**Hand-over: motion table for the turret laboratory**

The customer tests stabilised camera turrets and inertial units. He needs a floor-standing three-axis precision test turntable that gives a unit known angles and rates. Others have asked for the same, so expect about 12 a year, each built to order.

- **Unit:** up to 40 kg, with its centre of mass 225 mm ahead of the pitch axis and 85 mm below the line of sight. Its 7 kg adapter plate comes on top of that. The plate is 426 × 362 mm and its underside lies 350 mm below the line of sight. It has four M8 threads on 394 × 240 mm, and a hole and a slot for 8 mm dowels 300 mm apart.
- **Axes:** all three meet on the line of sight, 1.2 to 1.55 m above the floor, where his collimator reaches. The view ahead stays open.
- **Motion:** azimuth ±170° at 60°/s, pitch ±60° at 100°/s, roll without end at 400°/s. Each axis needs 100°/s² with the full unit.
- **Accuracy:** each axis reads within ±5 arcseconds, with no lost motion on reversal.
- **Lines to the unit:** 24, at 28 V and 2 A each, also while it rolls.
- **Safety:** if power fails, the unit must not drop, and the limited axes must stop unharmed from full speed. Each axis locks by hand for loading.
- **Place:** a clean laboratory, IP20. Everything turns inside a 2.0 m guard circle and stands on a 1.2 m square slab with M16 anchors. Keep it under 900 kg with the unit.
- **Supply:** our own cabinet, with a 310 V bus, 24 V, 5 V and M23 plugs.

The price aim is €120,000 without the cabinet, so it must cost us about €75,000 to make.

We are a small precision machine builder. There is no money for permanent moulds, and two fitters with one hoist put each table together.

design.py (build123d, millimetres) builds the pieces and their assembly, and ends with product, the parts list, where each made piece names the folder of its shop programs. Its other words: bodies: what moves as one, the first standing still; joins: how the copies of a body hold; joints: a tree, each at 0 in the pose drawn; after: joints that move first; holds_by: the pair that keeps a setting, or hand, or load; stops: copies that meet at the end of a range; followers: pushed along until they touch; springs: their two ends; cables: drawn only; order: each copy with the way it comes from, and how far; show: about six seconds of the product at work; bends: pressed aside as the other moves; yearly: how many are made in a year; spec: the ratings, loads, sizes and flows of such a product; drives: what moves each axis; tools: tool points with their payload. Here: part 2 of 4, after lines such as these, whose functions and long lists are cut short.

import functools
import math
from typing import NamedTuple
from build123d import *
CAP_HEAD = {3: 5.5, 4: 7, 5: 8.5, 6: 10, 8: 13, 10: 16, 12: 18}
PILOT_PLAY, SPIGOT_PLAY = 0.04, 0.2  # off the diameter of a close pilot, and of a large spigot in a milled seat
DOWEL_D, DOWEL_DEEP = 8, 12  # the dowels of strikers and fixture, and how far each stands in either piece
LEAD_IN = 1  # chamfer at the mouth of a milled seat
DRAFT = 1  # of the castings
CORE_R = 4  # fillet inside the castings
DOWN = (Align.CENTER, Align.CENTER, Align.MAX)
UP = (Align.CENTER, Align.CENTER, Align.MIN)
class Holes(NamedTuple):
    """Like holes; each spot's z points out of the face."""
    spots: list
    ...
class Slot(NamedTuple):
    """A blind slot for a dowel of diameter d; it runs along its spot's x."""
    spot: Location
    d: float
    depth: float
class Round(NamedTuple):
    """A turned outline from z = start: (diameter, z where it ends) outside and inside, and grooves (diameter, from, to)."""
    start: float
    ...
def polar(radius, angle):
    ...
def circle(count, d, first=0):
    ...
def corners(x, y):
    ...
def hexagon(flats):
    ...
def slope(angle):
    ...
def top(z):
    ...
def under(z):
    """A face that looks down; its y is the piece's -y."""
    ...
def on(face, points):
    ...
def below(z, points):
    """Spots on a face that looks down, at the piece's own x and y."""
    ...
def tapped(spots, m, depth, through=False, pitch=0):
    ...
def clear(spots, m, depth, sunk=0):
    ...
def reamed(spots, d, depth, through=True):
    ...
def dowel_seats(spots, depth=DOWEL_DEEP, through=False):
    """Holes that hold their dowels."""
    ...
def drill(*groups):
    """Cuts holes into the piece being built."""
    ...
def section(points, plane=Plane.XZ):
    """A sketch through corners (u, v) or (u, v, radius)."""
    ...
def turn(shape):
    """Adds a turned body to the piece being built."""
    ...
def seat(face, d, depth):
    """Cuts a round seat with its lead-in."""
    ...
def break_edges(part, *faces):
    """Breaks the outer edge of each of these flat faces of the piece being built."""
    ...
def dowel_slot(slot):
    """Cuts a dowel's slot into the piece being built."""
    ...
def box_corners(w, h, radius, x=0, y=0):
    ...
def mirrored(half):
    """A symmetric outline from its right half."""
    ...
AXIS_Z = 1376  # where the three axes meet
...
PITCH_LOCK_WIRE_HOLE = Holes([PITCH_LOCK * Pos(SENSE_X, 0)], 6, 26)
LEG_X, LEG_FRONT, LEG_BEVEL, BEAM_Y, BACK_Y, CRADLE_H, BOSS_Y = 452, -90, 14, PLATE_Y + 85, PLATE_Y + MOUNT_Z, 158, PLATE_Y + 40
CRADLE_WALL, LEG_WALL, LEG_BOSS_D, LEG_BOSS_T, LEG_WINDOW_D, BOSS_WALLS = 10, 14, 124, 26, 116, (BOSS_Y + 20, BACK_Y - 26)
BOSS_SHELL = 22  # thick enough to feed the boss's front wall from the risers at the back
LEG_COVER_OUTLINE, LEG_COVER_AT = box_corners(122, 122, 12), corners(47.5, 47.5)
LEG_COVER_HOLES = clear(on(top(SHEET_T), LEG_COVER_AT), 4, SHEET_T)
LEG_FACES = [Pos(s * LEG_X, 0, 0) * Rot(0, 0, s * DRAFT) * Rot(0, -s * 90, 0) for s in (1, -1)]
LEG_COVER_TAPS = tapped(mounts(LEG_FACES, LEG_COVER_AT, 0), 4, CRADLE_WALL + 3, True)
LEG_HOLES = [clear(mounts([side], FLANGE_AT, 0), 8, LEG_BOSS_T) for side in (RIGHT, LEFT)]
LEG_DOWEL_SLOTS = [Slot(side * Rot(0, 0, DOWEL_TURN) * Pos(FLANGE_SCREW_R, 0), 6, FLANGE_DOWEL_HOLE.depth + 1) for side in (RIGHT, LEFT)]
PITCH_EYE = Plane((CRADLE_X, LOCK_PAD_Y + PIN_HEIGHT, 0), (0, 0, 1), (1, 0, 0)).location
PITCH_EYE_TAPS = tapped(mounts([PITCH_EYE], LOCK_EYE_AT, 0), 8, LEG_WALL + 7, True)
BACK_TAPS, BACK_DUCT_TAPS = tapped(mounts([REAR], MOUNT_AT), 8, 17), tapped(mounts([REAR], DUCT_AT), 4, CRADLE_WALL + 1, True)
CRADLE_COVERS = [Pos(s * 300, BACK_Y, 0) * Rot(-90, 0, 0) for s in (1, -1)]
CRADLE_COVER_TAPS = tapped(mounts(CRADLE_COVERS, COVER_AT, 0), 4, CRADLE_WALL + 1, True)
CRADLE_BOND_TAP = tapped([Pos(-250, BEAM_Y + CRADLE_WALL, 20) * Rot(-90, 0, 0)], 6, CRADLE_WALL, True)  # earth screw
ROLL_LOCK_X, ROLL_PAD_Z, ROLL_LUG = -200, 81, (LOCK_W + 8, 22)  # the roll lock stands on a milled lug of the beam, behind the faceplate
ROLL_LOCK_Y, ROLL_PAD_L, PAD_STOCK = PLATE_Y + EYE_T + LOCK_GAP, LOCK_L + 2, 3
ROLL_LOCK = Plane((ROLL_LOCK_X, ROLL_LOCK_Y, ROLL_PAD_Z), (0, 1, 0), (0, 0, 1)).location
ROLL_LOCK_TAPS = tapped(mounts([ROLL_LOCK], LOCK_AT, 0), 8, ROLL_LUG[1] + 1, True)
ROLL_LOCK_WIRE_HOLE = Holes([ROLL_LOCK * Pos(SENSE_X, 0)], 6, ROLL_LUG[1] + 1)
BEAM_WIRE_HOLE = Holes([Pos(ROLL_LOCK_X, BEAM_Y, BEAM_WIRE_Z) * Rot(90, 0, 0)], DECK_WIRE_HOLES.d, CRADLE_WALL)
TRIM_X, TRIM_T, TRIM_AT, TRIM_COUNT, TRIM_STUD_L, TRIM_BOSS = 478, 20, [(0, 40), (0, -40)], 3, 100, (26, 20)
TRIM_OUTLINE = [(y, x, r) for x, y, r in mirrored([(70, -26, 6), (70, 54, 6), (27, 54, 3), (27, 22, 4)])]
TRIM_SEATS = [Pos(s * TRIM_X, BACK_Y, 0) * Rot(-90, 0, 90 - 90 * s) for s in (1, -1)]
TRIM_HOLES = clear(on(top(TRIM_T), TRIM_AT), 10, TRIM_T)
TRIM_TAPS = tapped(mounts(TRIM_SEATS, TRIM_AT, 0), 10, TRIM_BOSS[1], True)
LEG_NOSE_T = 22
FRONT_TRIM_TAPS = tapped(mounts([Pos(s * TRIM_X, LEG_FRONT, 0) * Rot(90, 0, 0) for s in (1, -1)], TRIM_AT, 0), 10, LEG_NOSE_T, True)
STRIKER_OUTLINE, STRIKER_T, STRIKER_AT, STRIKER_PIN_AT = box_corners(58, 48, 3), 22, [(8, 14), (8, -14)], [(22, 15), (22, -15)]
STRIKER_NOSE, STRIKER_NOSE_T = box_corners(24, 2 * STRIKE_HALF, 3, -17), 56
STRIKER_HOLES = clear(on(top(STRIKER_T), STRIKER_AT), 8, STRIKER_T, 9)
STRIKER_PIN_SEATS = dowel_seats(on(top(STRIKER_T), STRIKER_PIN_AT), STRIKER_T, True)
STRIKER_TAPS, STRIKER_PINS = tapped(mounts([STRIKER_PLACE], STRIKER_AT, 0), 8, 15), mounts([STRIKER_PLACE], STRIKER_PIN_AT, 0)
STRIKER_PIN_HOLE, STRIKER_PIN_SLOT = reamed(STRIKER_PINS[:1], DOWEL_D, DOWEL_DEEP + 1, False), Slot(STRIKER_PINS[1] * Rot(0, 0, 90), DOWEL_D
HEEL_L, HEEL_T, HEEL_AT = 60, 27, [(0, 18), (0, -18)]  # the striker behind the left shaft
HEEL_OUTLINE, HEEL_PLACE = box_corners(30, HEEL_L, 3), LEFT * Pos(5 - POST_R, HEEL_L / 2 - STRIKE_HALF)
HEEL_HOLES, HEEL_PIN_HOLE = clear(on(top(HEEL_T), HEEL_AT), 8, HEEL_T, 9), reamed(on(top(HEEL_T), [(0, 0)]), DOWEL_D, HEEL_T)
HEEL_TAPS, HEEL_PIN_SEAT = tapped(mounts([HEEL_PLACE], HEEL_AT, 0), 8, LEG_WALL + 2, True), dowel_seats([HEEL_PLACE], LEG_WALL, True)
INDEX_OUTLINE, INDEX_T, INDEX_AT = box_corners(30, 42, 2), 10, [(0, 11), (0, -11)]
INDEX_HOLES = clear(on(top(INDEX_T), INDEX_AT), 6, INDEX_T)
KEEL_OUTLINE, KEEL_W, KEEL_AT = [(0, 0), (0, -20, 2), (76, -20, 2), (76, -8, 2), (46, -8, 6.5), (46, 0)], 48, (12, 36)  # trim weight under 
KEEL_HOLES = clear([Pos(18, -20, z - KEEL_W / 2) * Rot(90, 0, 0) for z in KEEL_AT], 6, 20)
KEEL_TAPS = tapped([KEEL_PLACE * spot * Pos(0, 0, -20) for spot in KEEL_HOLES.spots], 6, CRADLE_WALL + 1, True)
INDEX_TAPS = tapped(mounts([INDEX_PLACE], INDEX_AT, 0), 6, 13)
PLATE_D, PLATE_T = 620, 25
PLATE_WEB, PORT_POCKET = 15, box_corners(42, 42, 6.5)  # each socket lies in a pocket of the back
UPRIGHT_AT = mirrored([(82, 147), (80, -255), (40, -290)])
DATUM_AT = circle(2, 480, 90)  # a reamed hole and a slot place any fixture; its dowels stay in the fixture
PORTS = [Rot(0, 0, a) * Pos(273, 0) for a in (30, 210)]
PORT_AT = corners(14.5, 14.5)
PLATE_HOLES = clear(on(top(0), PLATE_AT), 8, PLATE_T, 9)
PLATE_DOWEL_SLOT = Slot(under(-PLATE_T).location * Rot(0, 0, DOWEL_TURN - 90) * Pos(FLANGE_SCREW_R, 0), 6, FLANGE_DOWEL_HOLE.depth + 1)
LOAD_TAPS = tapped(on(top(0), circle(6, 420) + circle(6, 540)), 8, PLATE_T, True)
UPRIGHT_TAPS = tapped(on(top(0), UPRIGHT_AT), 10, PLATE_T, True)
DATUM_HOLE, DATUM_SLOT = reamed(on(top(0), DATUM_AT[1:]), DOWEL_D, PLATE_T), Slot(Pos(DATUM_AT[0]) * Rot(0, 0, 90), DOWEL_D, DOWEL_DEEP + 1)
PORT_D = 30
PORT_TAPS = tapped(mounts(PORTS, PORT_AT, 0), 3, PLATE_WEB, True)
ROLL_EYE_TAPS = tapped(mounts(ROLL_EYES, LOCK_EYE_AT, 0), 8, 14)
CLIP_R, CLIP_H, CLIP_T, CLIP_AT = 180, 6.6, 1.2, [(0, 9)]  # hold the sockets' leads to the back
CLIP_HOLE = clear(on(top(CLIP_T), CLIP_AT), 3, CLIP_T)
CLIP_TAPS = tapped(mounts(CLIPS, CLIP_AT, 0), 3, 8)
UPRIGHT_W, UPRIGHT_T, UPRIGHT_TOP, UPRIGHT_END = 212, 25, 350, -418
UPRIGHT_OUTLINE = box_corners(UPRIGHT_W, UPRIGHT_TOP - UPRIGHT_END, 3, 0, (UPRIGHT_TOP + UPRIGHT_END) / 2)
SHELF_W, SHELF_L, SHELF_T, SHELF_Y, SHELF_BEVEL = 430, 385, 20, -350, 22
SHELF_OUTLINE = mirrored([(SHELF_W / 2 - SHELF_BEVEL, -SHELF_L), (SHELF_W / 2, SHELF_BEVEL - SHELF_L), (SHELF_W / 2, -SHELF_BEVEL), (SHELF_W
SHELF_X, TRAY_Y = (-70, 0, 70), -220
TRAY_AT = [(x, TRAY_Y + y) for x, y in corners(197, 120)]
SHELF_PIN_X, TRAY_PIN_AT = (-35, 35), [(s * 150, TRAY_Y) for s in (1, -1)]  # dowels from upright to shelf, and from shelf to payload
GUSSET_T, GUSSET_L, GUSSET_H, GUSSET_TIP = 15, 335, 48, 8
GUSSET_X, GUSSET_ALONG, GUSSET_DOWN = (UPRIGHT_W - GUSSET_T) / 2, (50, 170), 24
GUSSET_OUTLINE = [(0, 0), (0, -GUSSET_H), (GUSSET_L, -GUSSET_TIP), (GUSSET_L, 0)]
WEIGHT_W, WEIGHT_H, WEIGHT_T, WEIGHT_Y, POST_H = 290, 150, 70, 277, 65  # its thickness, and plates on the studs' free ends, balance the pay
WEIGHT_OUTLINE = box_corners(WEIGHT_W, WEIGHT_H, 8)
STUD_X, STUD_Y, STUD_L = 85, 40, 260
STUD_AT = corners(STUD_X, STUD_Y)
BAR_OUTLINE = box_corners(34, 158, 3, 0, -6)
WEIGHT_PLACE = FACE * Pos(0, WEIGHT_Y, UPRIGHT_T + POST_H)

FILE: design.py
UPRIGHT_HOLES = clear(on(top(UPRIGHT_T), UPRIGHT_AT), 10, UPRIGHT_T, 10)
STUD_TAPS = tapped(on(top(UPRIGHT_T), [(x, WEIGHT_Y + y) for x, y in STUD_AT]), 12, UPRIGHT_T, True)
UPRIGHT_SHELF_HOLES = clear(below(0, [(x, SHELF_Y - SHELF_T / 2) for x in SHELF_X]), 8, UPRIGHT_T)
UPRIGHT_PIN_SEATS = dowel_seats(below(0, DATUM_AT))
UPRIGHT_SHELF_PIN_HOLE = reamed(below(0, [(SHELF_PIN_X[0], SHELF_Y - SHELF_T / 2)]), DOWEL_D, UPRIGHT_T)
UPRIGHT_SHELF_PIN_SLOT = Slot(Pos(SHELF_PIN_X[1], SHELF_Y - SHELF_T / 2, UPRIGHT_T), DOWEL_D, DOWEL_DEEP + 1)
UPRIGHT_GUSSET_HOLES = clear(below(0, [(s * GUSSET_X, SHELF_Y - SHELF_T - GUSSET_DOWN) for s in (1, -1)]), 6, UPRIGHT_T)
SPARE_HOLES = clear(on(top(UPRIGHT_T), [(x, -394) for x in (-84, 0, 84)]), 10, UPRIGHT_T)  # for a lower shelf
SPARE_PIN_HOLES = Holes(on(top(UPRIGHT_T), [(x, -381) for x in (-43, 43)]), 6, UPRIGHT_T)
SHELF_TAPS = tapped([Pos(x, 0, -SHELF_T / 2) * Rot(-90, 0, 0) for x in SHELF_X], 8, 18)
SHELF_PIN_SEATS = dowel_seats([Pos(x, 0, -SHELF_T / 2) * Rot(-90, 0, 0) for x in SHELF_PIN_X])
TRAY_PIN_SEATS = dowel_seats(on(top(0), TRAY_PIN_AT))
SHELF_GUSSET_HOLES = clear(on(top(0), [(s * GUSSET_X, -y) for s in (1, -1) for y in GUSSET_ALONG]), 6, SHELF_T, 7)
TRAY_HOLES = clear(below(-SHELF_T, TRAY_AT), 8, SHELF_T)
GUSSET_TAPS = tapped([Pos(x, 0, 0) * Rot(-90, 0, 0) for x in GUSSET_ALONG] + [Pos(0, -GUSSET_DOWN, 0) * Rot(0, -90, 0)], 6, 17)
BAR_HOLES = clear(on(top(POST_H), [(0, STUD_Y), (0, -STUD_Y)]), 12, POST_H)
WEIGHT_HOLES = clear(on(top(WEIGHT_T), STUD_AT), 12, WEIGHT_T)
WEIGHT_TAPS = tapped(on(top(WEIGHT_T), corners(106, STUD_Y)), 10, 18)  # for lifting handles and trim plates

# ---------------------------------------------------------------- the unit under test, about the meeting point of the axes
TRAY_Z, TRAY_W, TRAY_FRONT, TRAY_BACK, GIMBAL_Y, CAMERA_FRONT = -279, 356, -387, -29, -285, -495
MAST_Y, SHELF_BACK = -79, PLATE_Y - PLATE_T - UPRIGHT_T
TRAY_TAPS = tapped(below(SHELF_Y, [(x, y + SHELF_BACK) for x, y in TRAY_AT]), 8, 18)
TRAY_PINS = below(SHELF_Y, [(x, y + SHELF_BACK) for x, y in TRAY_PIN_AT])  # a unit's base, or its adapter plate, takes the shelf's dowels in a hole and a slot
TRAY_PIN_HOLE, TRAY_PIN_SLOT = reamed(TRAY_PINS[:1], DOWEL_D, DOWEL_DEEP + 2, False), Slot(TRAY_PINS[1], DOWEL_D, DOWEL_DEEP + 2)
TRAY_SOCKET = (106, TRAY_FRONT, -325)


# ================================================================ castings
@functools.cache
def pedestal_body():
    """The pedestal's outside, with the seats of the hatches and of the connector box."""
    with BuildPart() as body:
        revolve(section([(0, SOLE_Z), (FLANGE_D / 2, SOLE_Z), (FLANGE_D / 2 - 0.5, FLANGE_Z, 2), (CONE_R, FLANGE_Z, 4), (BAND_R, BAND_Z), (DECK_R, DECK_Z), (0, DECK_Z)]), Axis.Z)
        for face in HATCH_FACES:
            edge = math.degrees(HATCH_W / 2 / HATCH_R)
            with BuildSketch(Plane(face * Pos(0, HATCH_H / 2, -HATCH_R) * Rot(90, 0, 0))):
                Circle(HATCH_R)
                Polygon((0, 0), polar(2 * HATCH_R, 90 - edge), polar(2 * HATCH_R, 90 + edge), align=None, mode=Mode.INTERSECT)
                with Locations((0, HATCH_R)):
                    Rectangle(HATCH_W * 2, 36, mode=Mode.INTERSECT)
            extrude(amount=HATCH_H + 18)
        lean = slope(BOX_LEAN) * (BOX_H + 40)
        extrude(section([(-BOX_W / 2 - lean, -BOX_H), (BOX_W / 2 + lean, -BOX_H), (BOX_W / 2, BOX_H / 2), (-BOX_W / 2, BOX_H / 2)], Plane(BOX_FACE)), -42)
    return body.part


def box_hollow():
    with BuildPart() as hollow:
        extrude(section(BOX_HOLLOW, Plane(BOX_FACE * Pos(0, 0, -BOX_SEAT_T))), -30)
        fillet(hollow.faces().sort_by(Axis.X)[-1].edges(), CORE_R)
    return hollow.part


@functools.cache
def pedestal_room():
    """The hollow between the ribs, with its four windows."""
    wall, ceiling = PEDESTAL_WALL, LEDGE_Z - LEDGE_T
    with BuildPart() as room:
        revolve(section([(0, 0), (LIP_R, 0), (LIP_R, FLANGE_Z, 4), (CONE_R - wall, FLANGE_Z, 5), (BAND_R - wall, BAND_Z), (DECK_R - wall, DECK_Z - DECK_T, 8),
                         (LEDGE_R + 12, DECK_Z - DECK_T, 6), (LEDGE_R, ceiling, 6), (WELL_D / 2, ceiling), (WELL_D / 2, DECK_Z + 5), (0, DECK_Z + 5)]), Axis.Z)
        rib = section([(WELL_D / 2 + 10, DECK_Z), (WELL_D / 2 + 10, ceiling - 10, 8), (310, 350, 60), (LIP_R - 10, FLANGE_Z - 10), (CONE_R, FLANGE_Z - 10), (CONE_R, DECK_Z)])
        for k in range(RIBS):
            extrude(Rot(0, 0, (k + 0.5) * 360 / RIBS) * rib, RIB_T / 2, both=True, mode=Mode.SUBTRACT)
        fillet(room.edges().filter_by(GeomType.HYPERBOLA), CORE_R - 1)
        for face in HATCH_FACES:
            extrude(section(HATCH_WINDOW, Plane(face * Pos(0, 0, 1))), -40)
        extrude(section(BOX_WINDOW, Plane(BOX_FACE * Pos(0, 0, 1))), -50)
        add(box_hollow())
    return room.part


def make_pedestal():
    with BuildPart() as part:
        add(pedestal_body())
        break_edges(part, top(DECK_Z), under(SOLE_Z))
        add(pedestal_room(), mode=Mode.SUBTRACT)
        seat(top(DECK_Z), AZ_RECESS_D, DECK_Z - LEDGE_Z)
        seat(top(LEDGE_Z), AZ_SPIGOT_D, AZ_SPIGOT_H + 2)
        extrude(section(STOP_WELL, STOP_DECK), LEDGE_Z - LEDGE_T - DECK_Z, mode=Mode.SUBTRACT)
        drill(PAD_TAPS, EYE_TAPS, LEDGE_TAPS, BOND_TAP, STOP_TAPS, AZ_LOCK_TAPS, AZ_LOCK_WIRE_HOLE, DECK_WIRE_HOLES, HATCH_TAPS, BOX_TAPS)
    return part.part


def make_azimuth_housing():
    heel, spigot, rim = LEDGE_Z - AZ_SPIGOT_H, (AZ_SPIGOT_D - SPIGOT_PLAY) / 2, AZ_FLANGE_D / 2
    with BuildPart() as part:
        revolve(section([(AZ_STATOR_D / 2, AZ_FOOT_Z), (AZ_BODY_R - (heel - AZ_FOOT_Z) * slope(DRAFT), AZ_FOOT_Z), (AZ_BODY_R, heel, 10), (spigot, heel), (spigot, LEDGE_Z),
                         (rim, LEDGE_Z), (rim - 0.4, AZ_TOP_Z), (AZ_SHOULDER_D / 2, AZ_TOP_Z), (AZ_SHOULDER_D / 2, AZ_BELL_Z), (AZ_STATOR_D / 2, AZ_BELL_Z)]), Axis.Z)
        seat(top(AZ_TOP_Z), AZ_SEAT, AZ_TOP_Z - AZ_LOWER_Z)
        seat(under(AZ_FOOT_Z), AZ_STATOR_D, AZ_BELL_Z - AZ_FOOT_Z)
        drill(AZ_HOUSING_HOLES, AZ_GLAND_TAPS, AZ_STATOR_TAPS)
    return part.part


NECK_BOSS_R, NECK_WEB_Z = 130, FOOT_Z - 22


def neck_skirt(z):
    """The skirt's outer and inner radius at height z."""
    draft = (NECK_RIM_Z - z) * slope(DRAFT)
    return NECK_R - draft, NECK_R - SKIRT_T - 2 + draft


@functools.cache
def neck_lug(x=LUG_X):
    with BuildPart() as lug:
        with BuildSketch(top(FOOT_Z)):
            with Locations(((NECK_R - 10 + x) / 2, 0)):
                Rectangle(x - NECK_R + 10, LUG_W)
        extrude(amount=LUG_Z - FOOT_Z, taper=DRAFT)
    return lug.part


def make_neck():
    outer, inner = neck_skirt(SKIRT_Z)
    with BuildPart() as part:
        revolve(section([(AZ_PILOT / 2, AZ_HEAD_Z), (NECK_BOSS_R, AZ_HEAD_Z), (NECK_BOSS_R + 4, NECK_WEB_Z), (neck_skirt(NECK_WEB_Z)[1], NECK_WEB_Z, 8), (inner, SKIRT_Z), (outer, SKIRT_Z),
                         (NECK_R, NECK_RIM_Z, 3), (NECK_RIM_R - 0.4, NECK_RIM_Z, 2), (NECK_RIM_R, FOOT_Z), ((YOKE_PILOT - SPIGOT_PLAY) / 2, FOOT_Z),
                         ((YOKE_PILOT - SPIGOT_PLAY) / 2, FOOT_Z + YOKE_PILOT_H), (AZ_PILOT / 2, FOOT_Z + YOKE_PILOT_H)]), Axis.Z)
        chamfer(part.edges().group_by(Axis.Z)[-1].sort_by(SortBy.RADIUS)[-1], LEAD_IN)
        add(neck_lug(LUG_X + 3))
        with Locations((LUG_X + 10, 0, FOOT_Z)):
            Box(20, 2 * LUG_W, 200, mode=Mode.SUBTRACT)
        seat(under(AZ_HEAD_Z), AZ_PILOT, 10)
        drill(NECK_HOLES, NECK_DOWEL_HOLE, YOKE_TAPS, NECK_PIN_HOLES, LUG_TAPS)
    return part.part


def yoke_envelope(wall):
    """The leaning faces, the round heads and the boss, so far inside the skin."""
    low, inset = FOOT_Z - 20, wall / math.cos(math.radians(YOKE_LEAN))
    y, z = polar(HEAD_R - wall, YOKE_LEAN)
    with BuildPart() as envelope:
        with BuildSketch(Plane.YZ):
            with BuildLine():
                Polyline((-y, AXIS_Z + z), (inset - yoke_depth(low), low), (yoke_depth(low) - inset, low), (y, AXIS_Z + z))
                ThreePointArc((y, AXIS_Z + z), (0, AXIS_Z + HEAD_R - wall), (-y, AXIS_Z + z))
            make_face()
        extrude(amount=ARM_OUT + 20, both=True)
        with Locations((0, 0, low)):
            Cylinder(BOSS_R - wall, 200, align=UP)
    return envelope.part


def head_pad():
    """The face that a drive cartridge and its cable duct are screwed to."""
    with BuildSketch() as pad:
        Circle(HEAD_R - 0.5)
        with Locations((0, -DUCT_R + 22)):
            SlotOverall(DUCT_FOOT[0] + 50, DUCT_FOOT[0] + 4, rotation=90)
    return pad.sketch


def lock_pad(stock=0):
    """The pad of the pitch lock, with so much on its face."""
    return extrude(section(box_corners(LOCK_L + 6, LOCK_W + 8, 4, LOCK_L / 2 + 3), LOCK_PAD.offset(stock)), -24 - stock, taper=-DRAFT, mode=Mode.PRIVATE)


@functools.cache
def yoke_body():
    with BuildPart() as body:
        extrude(section(mirrored(YOKE_HALF)), BOSS_R + 10, both=True, taper=DRAFT)
        add(yoke_envelope(0), mode=Mode.INTERSECT)
        with Locations((0, 0, FOOT_Z)):
            Cylinder(BOSS_R - 0.5, 10, align=UP)
        for head in HEADS:
            extrude(head * Pos(0, 0, MOUNT_Z) * head_pad(), -8)
        add(lock_pad())
    return body.part


@functools.cache
def yoke_room():
    """The hollow of beam and arms between its bulkheads, with the service windows."""
    middle = (ARM_IN + ARM_OUT) / 2
    with BuildPart() as room:
        extrude(section(mirrored(YOKE_ROOM_HALF)), BOSS_R, both=True)
        add(yoke_envelope(YOKE_WALL), mode=Mode.INTERSECT)
        fillet(room.edges().filter_by(lambda e: abs(e.center().Y) > HEAD_R), CORE_R + 2)
        revolve(section([(0, BEAM_Z), (205, BEAM_Z), (180, FLOOR_Z, 10), (0, FLOOR_Z)]), Axis.Z, mode=Mode.SUBTRACT)
        revolve(section([(0, ROOF_Z), (198, ROOF_Z, 6), (212, BEAM_TOP), (0, BEAM_TOP)]), Axis.Z, mode=Mode.SUBTRACT)
        for s in (1, -1):
            for inner, outer in ((HEAD_WALLS[0], ARM_IN), (HEAD_WALLS[1], ARM_OUT)):
                with Locations(Plane((s * inner, 0, AXIS_Z), z_dir=(s * (outer - inner), 0, 0))):
                    Cone(HEAD_R, HEAD_R + 30, 30, align=UP, mode=Mode.SUBTRACT)
            with BuildSketch(*[Plane.YZ.offset(s * x) for x in BULKHEAD_X]):
                with Locations((0, (BEAM_Z + BEAM_TOP) / 2)):
                    Rectangle(2 * BOSS_R, 130)
                    SlotOverall(280, 66, mode=Mode.SUBTRACT)
            extrude(amount=BULKHEAD_T / 2, both=True, mode=Mode.SUBTRACT)
            with BuildSketch(top(BULKHEAD_Z)):
                with Locations((s * middle, 0)):
                    Rectangle(130, 2 * BOSS_R)
                    SlotOverall(230, 66, rotation=90, mode=Mode.SUBTRACT)
            extrude(amount=BULKHEAD_T / 2, both=True, mode=Mode.SUBTRACT)
        for place in YOKE_COVERS:
            extrude(section(COVER_WINDOW, Plane(place * Pos(0, 0, 1))), -YOKE_WALL - 3)
        with Locations((0, 0, ROOF_Z - 1)):
            Cylinder(MOUTH_D / 2, 30, align=UP)
    return room.part


def make_yoke():
    with BuildPart() as part:
        add(yoke_body())
        break_edges(part, under(FOOT_Z), *[head * Pos(0, 0, MOUNT_Z) for head in HEADS])
        add(yoke_room(), mode=Mode.SUBTRACT)
        seat(under(FOOT_Z), YOKE_PILOT, FLOOR_Z - FOOT_Z + 1)
        with Locations((0, 0, LID_Z)):
            Cylinder(LID_D / 2 + 0.5, 10, align=UP, mode=Mode.SUBTRACT)
        for head in HEADS:
            seat(head * Pos(0, 0, MOUNT_Z), BODY_D, 50)
            with Locations(head * Pos(0, 0, DUST_Z)):
                Cylinder(NOSE_D / 2, 40, align=UP, mode=Mode.SUBTRACT)
                Cylinder(DUST_D / 2 + 1, 10, align=DOWN, mode=Mode.SUBTRACT)
            extrude(section(DUCT_PORT, Plane(head * Pos(0, 0, MOUNT_Z))), -22, mode=Mode.SUBTRACT)
        dowel_slot(YOKE_PIN_SLOT)
        drill(YOKE_HOLES, YOKE_PIN_HOLE, LID_TAPS, *HEAD_TAPS, *HEAD_DUCT_TAPS, DUST_TAPS, POST_HOLE, STRAP_TAPS, YOKE_BOND_TAP, YOKE_COVER_TAPS, PITCH_LOCK_TAPS, PITCH_LOCK_WIRE_HOLE)
    return part.part


def cradle_height(y):
    """Half the cradle's height; it tapers toward the front by its draft."""
    return CRADLE_H / 2 - (BACK_Y - y) * slope(DRAFT)


def leg_inside(y):
    return LEG_X - y * slope(DRAFT)


@functools.cache
def cradle_body(back=BACK_Y, side=0):
    """The cradle's outside; side is what a pattern adds to the legs' outer faces and fronts."""
    front, nose = LEG_FRONT - side, LEG_FRONT + LEG_BEVEL
    with BuildPart() as body:
        extrude(section(mirrored([(CRADLE_X + side, back), (CRADLE_X + side, front), (leg_inside(front), front), (leg_inside(BEAM_Y), BEAM_Y, 8)]), Plane.XY), CRADLE_H, both=True)
        upper = [(back, cradle_height(back)), (nose, cradle_height(nose)), (front, cradle_height(nose) - LEG_BEVEL - side)]
        extrude(section(upper + [(y, -z) for y, z in upper[::-1]], Plane.YZ), CRADLE_X + 20, both=True, mode=Mode.INTERSECT)
        with Locations(Plane.XZ.offset(-back)):
            Cone(HEAD_R + (back - BACK_Y) * slope(DRAFT), HEAD_R - (BACK_Y - BOSS_Y) * slope(DRAFT), back - BOSS_Y, align=UP)
        lug = box_corners(ROLL_LUG[0], ROLL_LUG[1] + PAD_STOCK, 3, ROLL_LOCK_X, ROLL_PAD_Z + (PAD_STOCK - ROLL_LUG[1]) / 2)
        extrude(section(lug, Plane.XZ.offset(-ROLL_LOCK_Y)), ROLL_LOCK_Y - back, taper=-DRAFT)
    return body.part


@functools.cache
def cradle_room():
    wall, front = CRADLE_WALL, LEG_FRONT + LEG_NOSE_T
    with BuildPart() as room:
        plan = [(CRADLE_X - LEG_WALL, BACK_Y - wall, 6), (CRADLE_X - LEG_WALL, front, 6), (leg_inside(front) + wall, front, 6), (leg_inside(BEAM_Y) + wall, BEAM_Y + wall, 18)]
        extrude(section(mirrored(plan), Plane.XY), CRADLE_H, both=True)
        upper = [(y, cradle_height(y) - wall) for y in (BACK_Y, LEG_FRONT)]
        extrude(section(upper + [(y, -z) for y, z in upper[::-1]], Plane.YZ), CRADLE_X, both=True, mode=Mode.INTERSECT)
        fillet(room.faces().sort_by(Axis.Z)[0].edges() + room.faces().sort_by(Axis.Z)[-1].edges(), CORE_R)
        revolve(section([(0, BOSS_WALLS[1]), (HEAD_R - 2, BOSS_WALLS[1], 8), (HEAD_R + 18, BACK_Y), (0, BACK_Y)], Plane.XY), Axis.Y, mode=Mode.SUBTRACT)
        revolve(section([(0, BOSS_WALLS[0]), (HEAD_R - BOSS_SHELL - 1, BOSS_WALLS[0], CORE_R), (HEAD_R - BOSS_SHELL, BOSS_WALLS[1], CORE_R), (0, BOSS_WALLS[1])], Plane.XY), Axis.Y)
        for side in (RIGHT, LEFT):
            with Locations(side):
                Cylinder(LEG_BOSS_D / 2, LEG_BOSS_T, align=DOWN, mode=Mode.SUBTRACT)
        with Locations(*TRIM_TAPS.spots):
            Cylinder(TRIM_BOSS[0] / 2, TRIM_BOSS[1], align=DOWN, mode=Mode.SUBTRACT)
        for face in LEG_FACES:
            with Locations(face * Pos(0, 0, 1)):
                Cylinder(LEG_WINDOW_D / 2, wall + 3, align=DOWN)
        for place in CRADLE_COVERS:
            extrude(section(COVER_WINDOW, Plane(place)), wall + 1, both=True)
    return room.part


CRADLE_HOLES = [*LEG_HOLES, PITCH_EYE_TAPS, HEEL_TAPS, HEEL_PIN_SEAT, BACK_TAPS, BACK_DUCT_TAPS, CRADLE_COVER_TAPS, TRIM_TAPS, FRONT_TRIM_TAPS, LEG_COVER_TAPS,
                STRIKER_TAPS, STRIKER_PIN_HOLE, INDEX_TAPS, KEEL_TAPS, ROLL_LOCK_TAPS, ROLL_LOCK_WIRE_HOLE, BEAM_WIRE_HOLE, CRADLE_BOND_TAP]


def make_cradle():
    with BuildPart() as part:
        add(cradle_body())
        add(cradle_room(), mode=Mode.SUBTRACT)
        seat(REAR * Pos(0, 0, MOUNT_Z), BODY_D, 40)
        with Locations(Plane.XZ.offset(-BOSS_Y)):
            Cylinder(NOSE_D / 2, 30, align=DOWN, mode=Mode.SUBTRACT)
        for side in (RIGHT, LEFT):
            seat(side, STUB_D, LEG_BOSS_T + 1)
        with Locations(ROLL_LOCK):
            Box(2 * ROLL_PAD_L, ROLL_LUG[0] + 10, 10, align=UP, mode=Mode.SUBTRACT)
        extrude(section(DUCT_PORT, Plane(REAR * Pos(0, 0, MOUNT_Z))), -CRADLE_WALL - 2, mode=Mode.SUBTRACT)
        for slot in (*LEG_DOWEL_SLOTS, STRIKER_PIN_SLOT):
            dowel_slot(slot)
        drill(*CRADLE_HOLES)
    return part.part


# ================================================================ turned pieces
def turned_piece(shape, *holes):
    with BuildPart() as part:
        turn(shape)
        drill(*holes)
    return part.part


def make_levelling_pad():
    with BuildPart() as part:
        turn(PAD)
        extrude(section(hexagon(PAD_KEY), Plane.XY), PAD_TOP, mode=Mode.SUBTRACT)
    return part.part


def make_azimuth_shaft():
    return turned_piece(AZ_SHAFT, AZ_HUB_TAPS, NECK_TAPS, SHAFT_DOWEL_HOLE)


def make_azimuth_inner_spacer():
    return turned_piece(AZ_INNER_SPACER)


def make_azimuth_outer_spacer():
    return turned_piece(AZ_OUTER_SPACER)


def make_azimuth_gland():
    return turned_piece(AZ_GLAND, AZ_GLAND_HOLES)


def make_azimuth_hub():
    return turned_piece(AZ_HUB, AZ_HUB_HOLES, AZ_JACK_TAPS, AZ_ROTOR_HOLES, AZ_SCALE_TAPS)


def make_drive_housing():
    return turned_piece(HOUSING, MOUNT_HOLES, STATOR_TAPS, GLAND_TAPS, CAP_TAPS)


def make_drive_shaft():
    return turned_piece(SHAFT, FLANGE_TAPS, FLANGE_DOWEL_HOLE, HUB_TAPS, LEAD_HOLES)


def make_bearing_sleeve():
    return turned_piece(BEARING_SLEEVE)


def make_floating_sleeve():
    return turned_piece(FLOATING_SLEEVE)


def make_inner_spacer():
    return turned_piece(INNER_SPACER)


def make_outer_spacer():
    return turned_piece(OUTER_SPACER)

def make_gland():
    return turned_piece(GLAND, GLAND_HOLES)


def make_rotor_hub():
    return turned_piece(HUB, HUB_HOLES, JACK_TAPS, ROTOR_HOLES, SCALE_TAPS, SLIP_TAPS, VANE_TAPS)


def make_brake_shaft():
    with BuildPart() as part:
        turn(BRAKE_SHAFT)
        with BuildSketch(top(BRAKE_SHAFT.outside[-1][1])):
            Circle(SQUARE)
            Rectangle(SQUARE, SQUARE, mode=Mode.SUBTRACT)
        extrude(amount=-SQUARE_L, mode=Mode.SUBTRACT)
        drill(BRAKE_SHAFT_HOLES)
    return part.part


def make_pitch_stop():
    with BuildPart() as part:
        turn(POST)
        extrude(section(BLADE_OUTLINE, Plane.XY), BLADE_L, both=True, mode=Mode.INTERSECT)
        drill(POST_TAPS)
    return part.part


def make_lock_barrel():
    return turned_piece(BARREL, BARREL_HOLES, SENSE_TAP)


def make_lock_knob():
    return turned_piece(KNOB, KNOB_TAP)


def make_lock_pin():
    with BuildPart() as part:
        turn(PIN)
        fillet(part.edges().filter_by(GeomType.CIRCLE).filter_by_position(Axis.Z, COLLAR_Z + COLLAR_T - 0.1, COLLAR_Z + COLLAR_T + 0.1).sort_by(SortBy.RADIUS)[0], 0.8)
        with Locations(*[(0, 0, z) for z in NOTCH_Z]):
            Torus(BALL_Y, BALL_D / 2, mode=Mode.SUBTRACT)
    return part.part


def make_detent_spring():
    with BuildPart() as part:
        Cylinder(SPRING_D / 2, SPRING_L, align=UP)
        Hole(SPRING_D / 2 - SPRING_WIRE)
    return part.part


def make_drum_cap():
    r, lid = DRUM_D / 2, DRUM_Z - CAP_T
    with BuildPart() as part:
        revolve(section([(0, lid), (r - CAP_T, lid, CAP_CORNER), (r - CAP_T, SEAM_Z), (r, SEAM_Z), (r, DRUM_Z, CAP_CORNER + CAP_T), (0, DRUM_Z)]), Axis.Z)
        extrude(section(CAP_PORT, CAP_PORT_FACE), -10, mode=Mode.SUBTRACT)
        drill(CAP_HOLES)
    return part.part


# ================================================================ plates and blocks
def plate_piece(points, thickness, *holes, z=0):
    with BuildPart() as part:
        extrude(section(points, top(z)), thickness, dir=(0, 0, 1))
        drill(*holes)
    return part.part


def ring_piece(d, bore, thickness, *holes, z=0):
    with BuildPart() as part:
        with BuildSketch(top(z)):
            Circle(d / 2)
            if bore:
                Circle(bore / 2, mode=Mode.SUBTRACT)
        extrude(amount=thickness)
        drill(*holes)
    return part.part


AZ_PLUG_HOLE = Holes(on(top(AZ_STATOR_Z), [AZ_PLUG_AT]), PLUG_HOLE, AZ_CARRIER_T)
CARRIER_PLUG_HOLE = Holes(on(top(DECK), [PLUG_AT]), PLUG_HOLE, CARRIER_T)


def make_azimuth_carrier():
    return ring_piece(AZ_CARRIER_D, AZ_CARRIER_BORE, AZ_CARRIER_T, AZ_CARRIER_HOLES, AZ_PLUG_HOLE, AZ_READER_TAPS, HANGER_TAPS, z=AZ_CARRIER_Z)


def make_sensor_carrier():
    return ring_piece(CARRIER_D, CARRIER_BORE, CARRIER_T, CARRIER_HOLES, CARRIER_PLUG_HOLE, CARRIER_TAPS, z=CARRIER_Z)


def make_dust_ring():
    return ring_piece(DUST_D, DUST_BORE, DUST_T, DUST_HOLES, z=DUST_Z - DUST_T)


def make_yoke_lid():
    return ring_piece(LID_D, 0, LID_T, LID_HOLES)


def make_harness_strap():
    return plate_piece(STRAP_OUTLINE, STRAP_T, STRAP_HOLES, STRAP_EYE)


def make_service_cover():
    return plate_piece(COVER_OUTLINE, SHEET_T, COVER_HOLES)


def make_leg_cover():
    return plate_piece(LEG_COVER_OUTLINE, SHEET_T, LEG_COVER_HOLES)


def make_limit_vane():
    return plate_piece(VANE_OUTLINE, SHEET_T, VANE_HOLES)


def make_trim_weight():
    return plate_piece(TRIM_OUTLINE, TRIM_T, TRIM_HOLES)


def make_pitch_striker():
    with BuildPart() as part:
        extrude(section(STRIKER_OUTLINE, Plane.XY), STRIKER_T)
        extrude(section(STRIKER_NOSE, Plane.XY), STRIKER_NOSE_T)
        drill(STRIKER_HOLES, STRIKER_PIN_SEATS)
    return part.part


def make_rear_striker():
    return plate_piece(HEEL_OUTLINE, HEEL_T, HEEL_HOLES, HEEL_PIN_HOLE)


def make_keel_weight():
    return plate_piece(KEEL_OUTLINE, KEEL_W, KEEL_HOLES, z=-KEEL_W / 2)


def make_index_block():
    return plate_piece(INDEX_OUTLINE, INDEX_T, INDEX_HOLES)


def eye_piece(thickness):
    with BuildPart() as part:
        extrude(section(LOCK_EYE_OUTLINE, Plane.XY), thickness)
        drill(LOCK_EYE_HOLES[thickness])
        seat(top(thickness), PIN_D, thickness)
    return part.part


def make_azimuth_eye():
    return eye_piece(EYE_T)


def make_pitch_eye():
    return eye_piece(PITCH_EYE_T)


def make_stop_block():
    with BuildPart() as part:
        extrude(section(STOP_OUTLINE, Plane.XY), STOP_FOOT_T, dir=(0, 0, 1))
        with Locations((0, 0, STOP_T)):
            Box(STOP_FOOT_W, 2 * STOP_DROP, STOP_FOOT_T, align=(Align.CENTER, Align.MAX, Align.MIN), mode=Mode.SUBTRACT)
        extrude(section(STOP_WINDOW, Plane.XY), STOP_T, mode=Mode.SUBTRACT)
        extrude(section(LEVER_SLOT, STOP_TOP), -SLOT_DEEP, mode=Mode.SUBTRACT)
        extrude(section(LEVER_FORK, STOP_SOLE), -STOP_DROP / 2, mode=Mode.SUBTRACT)
        drill(SLOT_RELIEFS, STOP_HOLES, BUFFER_TAPS, PIVOT_HOLE, STOP_SWITCH_TAPS)
    return part.part


def make_stop_lever():
    """Its head reaches inward over the switches."""
    with BuildPart() as part:
        extrude(section(LEVER_OUTLINE, Plane.XY), LEVER_HEAD_T, dir=(0, 0, 1))
        with Locations((0, LEVER_HEAD_Y, LEVER_T)):
            Box(2 * LEVER_W, 2 * LEVER_HEAD_Y, LEVER_T, align=(Align.CENTER, Align.MAX, Align.MIN), mode=Mode.SUBTRACT)
        drill(LEVER_HOLE)
    return part.part


def make_lock_bracket():
    with BuildPart() as part:
        Box(LOCK_L, LOCK_W, LOCK_H, align=(Align.MIN, Align.CENTER, Align.MIN))
        extrude(section(LOCK_NOOK, Plane.YZ.offset(LOCK_WALL)), LOCK_L, dir=(1, 0, 0), mode=Mode.SUBTRACT)
        drill(LOCK_HOLES, LOCK_WIRE_HOLE, LOCK_BORE, BARREL_TAPS, DETENT_BORE, DETENT_TAP)
    return part.part


def make_connector_box():
    with BuildPart() as part:
        extrude(section(BOX_OUTLINE, Plane.XY), BOX_DEEP)
        extrude(section(BOX_POCKET, Plane.XY), BOX_DEEP - BOX_WALL, mode=Mode.SUBTRACT)
        drill(BOX_HOLES, SOCKET_TAPS, EARTH_TAP)
    return part.part


def make_faceplate():
    with BuildPart() as part:
        Cylinder(PLATE_D / 2, PLATE_T, align=DOWN)
        chamfer(part.edges().group_by(Axis.Z)[-1], LEAD_IN)
        break_edges(part, under(-PLATE_T))
        for port in PORTS:
            extrude(section(PORT_POCKET, Plane(port * Pos(0, 0, -PLATE_T))), PLATE_T - PLATE_WEB, mode=Mode.SUBTRACT)
        seat(under(-PLATE_T), STUB_D, PLATE_T)
        dowel_slot(DATUM_SLOT)
        dowel_slot(PLATE_DOWEL_SLOT)
        drill(PLATE_HOLES, LOAD_TAPS, UPRIGHT_TAPS, DATUM_HOLE, Holes(PORTS, PORT_D, PLATE_WEB), PORT_TAPS, ROLL_EYE_TAPS, CLIP_TAPS)
    return part.part


def make_upright():
    with BuildPart() as part:
        extrude(section(UPRIGHT_OUTLINE, Plane.XY), UPRIGHT_T, dir=(0, 0, 1))
        break_edges(part, top(UPRIGHT_T), under(0))
        dowel_slot(UPRIGHT_SHELF_PIN_SLOT)
        drill(UPRIGHT_HOLES, UPRIGHT_PIN_SEATS, STUD_TAPS, UPRIGHT_SHELF_HOLES, UPRIGHT_SHELF_PIN_HOLE, UPRIGHT_GUSSET_HOLES, SPARE_HOLES, SPARE_PIN_HOLES)
    return part.part


def make_shelf():
    return plate_piece(SHELF_OUTLINE, SHELF_T, SHELF_TAPS, SHELF_PIN_SEATS, SHELF_GUSSET_HOLES, TRAY_HOLES, TRAY_PIN_SEATS, z=-SHELF_T)


def make_gusset():
    return plate_piece(GUSSET_OUTLINE, GUSSET_T, GUSSET_TAPS, z=-GUSSET_T / 2)


def make_weight_bar():
    return plate_piece(BAR_OUTLINE, POST_H, BAR_HOLES)


def make_counterweight():
    with BuildPart() as part:
        extrude(section(WEIGHT_OUTLINE, Plane.XY), WEIGHT_T, dir=(0, 0, 1))
        break_edges(part, top(WEIGHT_T), under(0))
        drill(WEIGHT_HOLES, WEIGHT_TAPS)
    return part.part


def make_interlock_board():
    return plate_piece(box_corners(BOARD_W, BOARD_H, 2), BOARD_T, BOARD_HOLES)


# ================================================================ bent, rolled and printed pieces
def make_hatch():
    edge = math.degrees(HATCH_W / 2 / HATCH_R)
    with BuildPart() as part:
        with BuildSketch(Plane.XZ.shift_origin((0, 0, -HATCH_R))):
            Circle(HATCH_R + HATCH_T)
            Circle(HATCH_R, mode=Mode.SUBTRACT)
            Polygon((0, 0), polar(2 * HATCH_R, 90 - edge), polar(2 * HATCH_R, 90 + edge), align=None, mode=Mode.INTERSECT)
        extrude(amount=HATCH_H / 2, both=True)
        fillet(part.edges().filter_by(lambda e: abs(e.length - HATCH_T) < 0.01), HATCH_CORNER)
        drill(HATCH_HOLES)
    return part.part


def hat_piece(width, span, feet, rise, eye, *holes):
    """A strap bent to a hat: span and rise inside it, feet over all, with a cable eye in its crown."""
    t, r = SHEET_T, BEND_R
    lower = [(feet / 2, 0), (span / 2, 0, r + t), (span / 2, rise, r)]
    upper = [(span / 2 + t, rise + t, r + t), (span / 2 + t, t, r), (feet / 2, t)]
    with BuildPart() as part:
        extrude(section(mirrored(lower) + mirrored(upper[::-1])[::-1]), width / 2, both=True)
        drill(Holes(on(top(rise + t), [(0, 0)]), eye, t), *holes)
    return part.part


def make_harness_hanger():
    return hat_piece(HANGER_W, HANGER_SPAN, HANGER_FEET, HANGER_DROP, HANGER_EYE, HANGER_HOLES, STANDOFF_HOLES)


def make_cable_bridge():
    return hat_piece(BRIDGE_W, BRIDGE_SPAN, BRIDGE_FEET, BRIDGE_RISE, BRIDGE_EYE, BRIDGE_HOLES, SLIP_PIN_HOLE)


def duct_piece(side_view, room):
    with BuildPart() as part:
        extrude(section(side_view, Plane.YZ), DUCT_W / 2, both=True)
        extrude(section(box_corners(*DUCT_FOOT[:2], 5, 0, -DUCT_R), top(MOUNT_Z)), DUCT_FOOT[2])
        extrude(section(room, Plane.YZ), DUCT_W / 2 - DUCT_WALL, both=True, mode=Mode.SUBTRACT)
        Cylinder(DRUM_D / 2 + 0.4, DRUM_Z, align=UP, mode=Mode.SUBTRACT)
        drill(DUCT_HOLES)
    return part.part


def make_elbow_duct():
    return duct_piece(ELBOW, ELBOW_ROOM)


def make_wedge_duct():
    return duct_piece(WEDGE, WEDGE_ROOM)


# ================================================================ bought parts
def hex_socket(z, m, depth):
    extrude(section(circle(6, 0.92 * m), top(z)), -depth, mode=Mode.SUBTRACT)


@functools.cache
def make_cap_screw(m, length):
    with BuildPart() as part:
        Cylinder(m / 2, length, align=DOWN)
        Cylinder(CAP_HEAD[m] / 2, m, align=UP)
        hex_socket(m, m, 0.55 * m)
    return part.part


@functools.cache
def make_button_screw(m, length):
    with BuildPart() as part:
        revolve(section([(0, -length), (m / 2, -length), (m / 2, 0), (0.95 * m, 0), (0.95 * m, 0.1 * m), (0.8 * m, 0.33 * m), (0.45 * m, 0.55 * m), (0, 0.55 * m)]), Axis.Z)
        hex_socket(0.55 * m, 0.7 * m, 0.4 * m)
    return part.part


@functools.cache
def make_sunk_screw(m, length):
    with BuildPart() as part:
        revolve(section([(0, -length), (m / 2, -length), (m / 2, -0.62 * m), (1.12 * m, 0), (0, 0)]), Axis.Z)
        hex_socket(0, 0.7 * m, 0.4 * m)
    return part.part


def make_grub_screw(m, length):
    with BuildPart() as part:
        Cylinder(m / 2, length, align=DOWN)
        hex_socket(0, 0.6 * m, 0.4 * m)
    return part.part


def make_rod(d, length, align=UP):
    with BuildPart() as part:
        Cylinder(d / 2, length, align=align)
        chamfer(part.edges().filter_by(GeomType.CIRCLE), d / 10)
    return part.part


def make_nut(m, flats, thickness):
    return plate_piece(hexagon(flats), thickness, Holes(on(top(thickness), [(0, 0)]), m, thickness))


def make_detent_ball():
    with BuildPart() as part:
        Sphere(BALL_D / 2)
    return part.part


def make_lifting_eye():
    with BuildPart() as part:
        turn(Round(SOLE_Z + 1 - FLANGE_Z, [(16, 0), (35, 12)], edge=1))
        with Locations(Pos(0, 0, 31) * Rot(90, 0, 0)):
            Torus(24.5, 7)
    return part.part


def make_bearing_ring(bore, d, wide, ring, outer):
    """One ring of an angular contact bearing; the inner one carries the row of balls."""
    pitch, ball = (bore + d) / 4, (d - bore) / 4 - 0.75 * ring
    with BuildPart() as part:
        turn(Round(0, [(d, wide)], [(d - 2 * ring, wide)], edge=1) if outer else Round(0, [(bore + 2 * ring, wide)], [(bore, wide)], edge=1))
        with Locations((0, 0, wide / 2)):
            Torus(pitch, ball + 0.05 * outer, mode=Mode.SUBTRACT if outer else Mode.ADD)
    return part.part


def make_locknut(m, d, thick, ring, key_holes=0):
    """It is turned by the slots in its rim, or by key holes in its face, between which its locking screws lie."""
    with BuildPart() as part:
        turn(Round(0, [(m + 2 * ring, 2), (d, thick)], [(m, thick)]))
        if key_holes:
            drill(Holes(on(top(thick), circle(key_holes, (m + d) / 2)), 6, 8), Holes(on(top(thick), circle(key_holes, (m + d) / 2, 180 / key_holes)), 9, 1))
        else:
            with PolarLocations(d / 2, 4):
                Box(8, 10, 2 * thick, mode=Mode.SUBTRACT)
    return part.part


def make_stator(d, gap, flange, length, rim, slots, holes, plug):
    """A potted frameless stator: its flange stands on z = 0 and its stack runs to -z; the socket takes the motor and thermistor leads."""
    with BuildPart() as part:
        turn(Round(-length, [(d, 0), (flange, rim)], [(gap + 12, 6 - length), (gap + 1, rim - 8), (gap + 12, rim)]))
        with PolarLocations(gap / 2, slots):
            Box(7, 3, 3 * length, mode=Mode.SUBTRACT)
        with Locations((*plug, rim)):
            Cylinder(7, 12, align=UP)
        drill(holes)
    return part.part


def make_rotor(bore, gap, length, poles, taps):
    """A magnet ring: its tapped face is z = 0."""
    with BuildPart() as part:
        turn(Round(-length, [(gap - 1, 0)], [(bore, 0)]))
        with PolarLocations(gap / 2, poles, 180 / poles):
            Box(6, 2, 3 * length, mode=Mode.SUBTRACT)
        drill(taps)
    return part.part


def make_scale_ring(d, bore, points):
    return ring_piece(d, bore, SCALE_T, clear(on(top(SCALE_T), points), 3, SCALE_T))


def make_read_head():
    return plate_piece(box_corners(*READER[:2], 1.5, READER[0] / 2), READER[2], READER_HOLES)


def make_limit_switch():
    return plate_piece(box_corners(*SWITCH[:2], 1.5, SWITCH[0] / 2), SWITCH[2], SWITCH_HOLES)


def make_brake():
    """Flange, springs and magnet; the disc turns in the gap between flange and magnet."""
    gap = BRAKE_Z + BRAKE_FLANGE_T
    return turned_piece(Round(BRAKE_Z, [(STATOR_FLANGE, gap), (BRAKE_D, BRAKE_Z + BRAKE_L)], [(110, gap), (DISC_D + 2, gap + DISC_T + 0.2), (70, BRAKE_Z + BRAKE_L)]), BRAKE_HOLES)


def make_brake_disc():
    with BuildPart() as part:
        with BuildSketch(top(BRAKE_Z + BRAKE_FLANGE_T + 0.1)):
            Circle(DISC_D / 2)
            RectangleRounded(SQUARE + 0.1, SQUARE + 0.1, SQUARE_CORNER, mode=Mode.SUBTRACT)
        extrude(amount=DISC_T)
    return part.part


def make_buffer(d, length, stud):
    """A hollow elastomer barrel on a stud."""
    with BuildPart() as part:
        revolve(section([(0, -stud), (BUFFER_M / 2, -stud), (BUFFER_M / 2, 0), (0.38 * d, 0), (0.52 * d, length / 2, d / 2), (0.38 * d, length), (0.2 * d, length),
                         (0.2 * d, length / 4), (0, length / 4)]), Axis.Z)
    return part.part


SLIP_ROTOR_HOLES = clear(on(top(HUB_FLOOR + 4), SLIP_AT), 4, 4)


def make_slip_ring_rotor():
    return turned_piece(Round(HUB_FLOOR - 6, [(WAY_D - 0.1, HUB_FLOOR), (62, HUB_FLOOR + 4), (20, SLIP_END - 12)]), SLIP_ROTOR_HOLES)


def make_slip_ring_case():
    with BuildPart() as part:
        turn(Round(HUB_FLOOR + 6, [(43, SLIP_END)], [(20.1, SLIP_END - 11.9)]))
        with Locations((SLIP_PIN_X, 0, SLIP_END)):
            Cylinder(SLIP_PIN_D / 2, 9, align=UP)
    return part.part


def make_panel_socket(*rings):
    """Circular socket with rings of (count, diameter) of pins: its collar bears on z = 0."""
    with BuildPart() as part:
        turn(Round(-14, [(20, 0), (27, 4), (23, 14)]))
        with Locations((0, 0, 14)):
            Cylinder(9.5, 8, align=DOWN, mode=Mode.SUBTRACT)
        with Locations(*[(x, y, 6) for ring in rings for x, y in circle(*ring)]):
            Cylinder(0.8, 6, align=UP)
    return part.part


PORT_FLANGE_HOLES = clear(below(-PLATE_WEB - 3, PORT_AT), 3, 3)


def make_payload_socket():
    with BuildPart() as part:
        extrude(section(box_corners(37, 37, 4), top(-PLATE_WEB - 3)), 3)
        turn(Round(-PLATE_WEB - 9, [(24, -PLATE_WEB - 1), (PORT_D - 0.5, 6)]))
        with Locations((0, 0, 6)):
            Cylinder(11.5, 9, align=DOWN, mode=Mode.SUBTRACT)
        with Locations((0, 0, -3)), PolarLocations(7, 12):
            Cylinder(0.7, 6, align=UP)
        drill(PORT_FLANGE_HOLES)
    return part.part


def make_studded(d, height, m, length):
    """A round body on a threaded stud."""
    return turned_piece(Round(-length, [(m, 0), (d, height)], edge=1))


def make_lock_switch():
    return turned_piece(Round(-12.5, [(5, 14)], edge=0.3))


def make_grommet(hole, wall, bore):
    lip = hole + min(6, hole / 3)
    return turned_piece(Round(-wall - 2, [(lip, -wall), (hole, 0), (lip, 2)], [(bore, 2)]))


def make_deck_bush():
    return turned_piece(Round(-12, [(DECK_WIRE_HOLES.d + 0.4, 0), (15, 2)], [(3.5, 2)]))


def make_shaft_bush():
    """Grips the cables where they leave the left pitch shaft."""
    return turned_piece(Round(-STUB_L - 3, [(WAY_D + 8, -STUB_L), (WAY_D + 0.4, -4)], [(20, -4)], edge=1))


def make_harness_gland():
    """Its split insert, which grips each cable, is left open."""
    return turned_piece(Round(-12, [(GRIP_M, 0), (60, 20)], [(GRIP_BORE, 20)]))


def make_lead_clip():
    r = CLIP_H / 2
    with BuildPart() as part:
        extrude(section([(14, 0), (14, CLIP_T), (r, CLIP_T), (r, CLIP_H, 3), (-r, CLIP_H, 3), (-r, 0, 3)], Plane.YZ), 5, both=True)
        with Locations(Pos(0, 0, r) * Rot(0, 90, 0)):
            Hole(r - CLIP_T)
        drill(CLIP_HOLE)
    return part.part


# ================================================================ the unit under test
def make_tracker_base():
    length, middle = TRAY_BACK - TRAY_FRONT, (TRAY_BACK + TRAY_FRONT) / 2
    with BuildPart() as part:
        extrude(section(box_corners(SHELF_W - 4, length + 4, 16, 0, middle), top(SHELF_Y)), 5)
        extrude(section(box_corners(TRAY_W, length, 18, 0, middle), top(SHELF_Y)), TRAY_Z - SHELF_Y)
        chamfer(part.edges().group_by(Axis.Z)[-1], 3)
        for y in (TRAY_FRONT + 20, middle - 55, middle + 55, TRAY_BACK - 20):
            extrude(section(mirrored([(SHELF_W / 2 - 3, SHELF_Y + 4), (TRAY_W / 2, TRAY_Z - 4)]), Plane.XZ.offset(-y)), 4, both=True)
        with Locations(*TRAY_TAPS.spots):
            Cylinder(9, 25, align=DOWN)
        with Locations(Pos(TRAY_SOCKET) * Rot(90, 0, 0)):
            Box(32, 32, 3, align=UP)
            Cylinder(10, 16, align=UP)
        dowel_slot(TRAY_PIN_SLOT)
        drill(TRAY_TAPS, TRAY_PIN_HOLE)
    return part.part


def make_tracker_stud():
    """A bright screw head on the unit's front."""
    return turned_piece(Round(0, [(7, 3)], edge=0.8))


def make_tracker_fork():
    root = MAST_Y - 58
    with BuildPart() as part:
        extrude(section(box_corners(112, 92, 10, 0, MAST_Y), top(TRAY_Z)), 60 - TRAY_Z)
        with Locations(Plane.XZ.offset(-root - 12)):
            Cylinder(52, 14, align=UP)
        extrude(section(box_corners(292, 98, 6), Plane.XZ.offset(-root)), 36)
        arm = [(root, 49), (GIMBAL_Y + 20, 70, 20), (GIMBAL_Y - 62, 70, 14), (GIMBAL_Y - 62, -58, 24), (GIMBAL_Y + 20, -58, 20), (root, -49)]
        for s in (1, -1):
            extrude(section(arm, Plane.YZ.offset(s * 125)), 22, both=True)
            with Locations(Plane((0, GIMBAL_Y, 0), z_dir=(s, 0, 0))):
                add(turned_piece(Round(55, [(96, 70), (122, 80), (108, 92), (124, 104)], edge=2)))
                with Locations((0, 0, 146)):
                    Cone(45, 33, 44, align=UP)
        fillet(part.faces().sort_by(Axis.X)[0].edges() + part.faces().sort_by(Axis.X)[-1].edges(), 6)
    return part.part


def make_tracker_camera():
    with BuildPart() as part:
        extrude(section(box_corners(110, 98, 12), Plane.XZ.offset(-CAMERA_FRONT)), -300)
        fillet(part.faces().sort_by(Axis.Y)[0].edges(), 4)
        with Locations(Plane.XZ.offset(-CAMERA_FRONT)):
            Cone(34, 39, 12, align=DOWN, mode=Mode.SUBTRACT)
    return part.part


def make_tracker_lens():
    with BuildPart() as part:
        with BuildSketch(Plane.XZ):
            with BuildLine():
                Polyline((0, 6), (0, 0), (33, 0), (33, 1))
                RadiusArc((33, 1), (0, 6), -112)
            make_face()
        revolve(axis=Axis.Z)
    return part.part

def make_tracker_gyro():
    with BuildPart() as part:
        turn(Round(0, [(84, 10), (60, 42), (98, 81)], edge=3))
        with Locations(Pos(0, 0, 22) * Rot(90, 0, 0)):
            Cylinder(16, 58, align=UP)
        with Locations(Pos(0, -8, 24) * Rot(0, 90, 0)):
            Cylinder(7, 88)
    return part.part


def make_tracker_plug():
    return turned_piece(Round(0, [(13, 14), (24, 26), (28, 44)], edge=0.8))


# ================================================================ where things stand
BASE = Rot(0, 0, BASE_TURN)
AZ_HOUSING = BASE * Rot(0, 0, -AZ_HOUSING_TURN)
ROLL_DRIVE = CENTRE * REAR
DRIVES = [*HEADS, ROLL_DRIVE]  # right, left, roll
READ_DRIVES = [HEADS[0], ROLL_DRIVE]  # those with an encoder
BRIDGES = [p * Pos(0, 0, DECK) for p in DRIVES[1:]]
GLANDS = [p * Pos(0, 0, FLOAT * (p is HEADS[1])) for p in DRIVES]
LOCKS = [BASE * AZ_LOCK, PITCH_LOCK, CENTRE * ROLL_LOCK]
EYES = [AZ_EYE, CENTRE * PITCH_EYE]
HANGER = BASE * HANGER_PLACE
STRAP = Pos(0, 0, FLOOR_Z)
BOARD = HANGER * BOARD_WALL.location * Pos(0, 0, STANDOFF_H)
BOX = BASE * BOX_FACE
EARTH_POST, BONDS = BOX * EARTH_TAP.spots[0], [BASE * BOND_TAP.spots[0], YOKE_BOND_TAP.spots[0], CENTRE * CRADLE_BOND_TAP.spots[0]]
STOP, PITCH_STOP = BASE * STOP_PLACE, HEADS[1] * POST_PLACE
LEVER = STOP * LEVER_PLACE
SWITCHES = [STOP * p for p in AZ_SWITCHES] + [HEADS[1] * p for p in PITCH_SWITCHES]
READERS = [BASE * p for p in AZ_READERS] + [drive * p for drive in READ_DRIVES for p in READER_PLACES]
COVERS = YOKE_COVERS + [CENTRE * p for p in CRADLE_COVERS]
LOCK_SWITCHES = [p * BARREL_PLACE * SENSE_TAP.spots[0] for p in LOCKS]
FLIP = Rot(180, 0, 0)
TRAY_FACE = CENTRE * Pos(0, TRAY_FRONT, 0) * Rot(90, 0, 0)
TRACKER_PLUG = CENTRE * Pos(TRAY_SOCKET[0] - 2, TRAY_FRONT - 42, -396) * Rot(0, 205, 0)


def heads(holes, *places):
    """Where the screws of these holes bear."""
    return [p * spot * Pos(0, 0, -holes.sunk) for p in places or [Pos()] for spot in holes.spots]


def at(places, z):
    return [p * Pos(0, 0, z) for p in places]


def point(place, *xyz):
    return [round(v, 3) for v in (place * Pos(*xyz)).position]


def heading(place, xyz=(0, 0, 1)):
    return [round(v, 5) for v in (place * Pos(*xyz)).position - place.position]


if __name__ == "__main__":
    cap, button, sunk = make_cap_screw, make_button_screw, make_sunk_screw

    def copies(piece, places):
        return [place * piece for place in places]

    azimuth_stator = make_stator(AZ_STATOR_D, AZ_GAP_D, AZ_STATOR_FLANGE, 78, 12, 36, clear(on(top(12), AZ_STATOR_AT), 6, 12), (AZ_PLUG_AT[0], -AZ_PLUG_AT[1]))
    azimuth_rotor = make_rotor(AZ_ROTOR_D, AZ_GAP_D, 86, 32, tapped(on(top(0), AZ_ROTOR_AT), 5, AZ_ROTOR_TAPS.depth))
    stator = make_stator(STATOR_D, GAP_D, STATOR_FLANGE, BELL_Z - STATOR_Z, 8, 24, clear(on(top(8), STATOR_AT), 5, 8), PLUG_AT)
    rotor = make_rotor(ROTOR_D, GAP_D, 54, 20, tapped(on(top(0), ROTOR_AT), 4, ROTOR_TAPS.depth))
    azimuth_seats = [Pos(0, 0, z) for z in (AZ_LOWER_Z, AZ_UPPER_Z)]
    drive_seats = [p * Pos(0, 0, z) for p in DRIVES for z in (INNER_Z, OUTER_Z)]
    hatches = [BASE * face for face in HATCH_FACES]
    leg_covers = [CENTRE * face for face in LEG_FACES]
    trims = [CENTRE * p * Pos(0, 0, k * TRIM_T) for k in range(TRIM_COUNT) for p in TRIM_SEATS]
    trim_studs = heads(TRIM_TAPS, CENTRE)
    dowel = Pos(0, 0, -DOWEL_DEEP) * make_rod(DOWEL_D, 2 * DOWEL_DEEP)
    detents = [p * DETENT_PLACE for p in LOCKS]
    studs = on(Plane(WEIGHT_PLACE), STUD_AT)

    assembly = Compound(children=[
        BASE * make_pedestal(),  # Pedestal-1
        *copies(make_levelling_pad(), [BASE * Pos(p) for p in ANCHOR_AT]),  # Levelling pad
        *copies(make_lifting_eye(), [BASE * Pos(*p, FLANGE_Z) * Rot(0, 0, a) for p, a in zip(EYE_AT, EYE_TURNS)]),  # Lifting eye
        *copies(make_hatch(), hatches),  # Hatch
        *copies(button(5, 12), heads(HATCH_HOLES, *hatches)),  # Hatch screw
        BOX * make_connector_box(),  # Connector box-1
        *copies(cap(5, 35), heads(BOX_HOLES, BOX)),  # Box screw
        *copies(make_panel_socket((8, 12)), heads(SOCKET_TAPS, BOX)[:4]),  # Panel socket
        *copies(make_panel_socket((12, 14), (6, 7), (1, 0)), heads(SOCKET_TAPS, BOX)[4:]),  # Signal socket
        EARTH_POST * make_studded(24, 15, 8, EARTH_STUD),  # Earth post-1
        EARTH_POST * Pos(0, 0, -BOX_WALL) * FLIP * ring_piece(15, 8.4, EARTH_WASHER_T),  # Earth post washer-1
        EARTH_POST * Pos(0, 0, -BOX_WALL - EARTH_WASHER_T) * FLIP * make_nut(8, 13, 6.8),  # Earth nut-1
        *copies(ring_piece(11, 6.4, EARTH_WASHER_T), BONDS),  # Earth screw washer
        *copies(cap(6, 10), at(BONDS, EARTH_WASHER_T)),  # Earth screw
        AZ_HOUSING * make_azimuth_housing(),  # Azimuth housing-1
        *copies(cap(10, 35), heads(AZ_HOUSING_HOLES, AZ_HOUSING)),  # Housing screw
        *copies(make_bearing_ring(AZ_BORE, AZ_SEAT, AZ_WIDE, AZ_RING, True), azimuth_seats),  # Azimuth bearing outer
        *copies(make_bearing_ring(AZ_BORE, AZ_SEAT, AZ_WIDE, AZ_RING, False), azimuth_seats),  # Azimuth bearing inner
        make_azimuth_outer_spacer(),  # Azimuth outer spacer-1
        make_azimuth_inner_spacer(),  # Azimuth inner spacer-1
        BASE * make_azimuth_gland(),  # Azimuth gland-1
        *copies(cap(8, 25), heads(AZ_GLAND_HOLES, BASE)),  # Azimuth gland screw
        make_azimuth_shaft(),  # Azimuth shaft-1
        Pos(0, 0, AZ_LOWER_Z) * FLIP * make_locknut(AZ_BORE, 215, AZ_NUT_T, AZ_RING),  # Azimuth locknut-1
        BASE * Pos(0, 0, AZ_FOOT_Z) * FLIP * azimuth_stator,  # Azimuth stator-1
        Pos(0, 0, AZ_ROTOR_Z) * FLIP * azimuth_rotor,  # Azimuth rotor-1
        make_azimuth_hub(),  # Azimuth hub-1
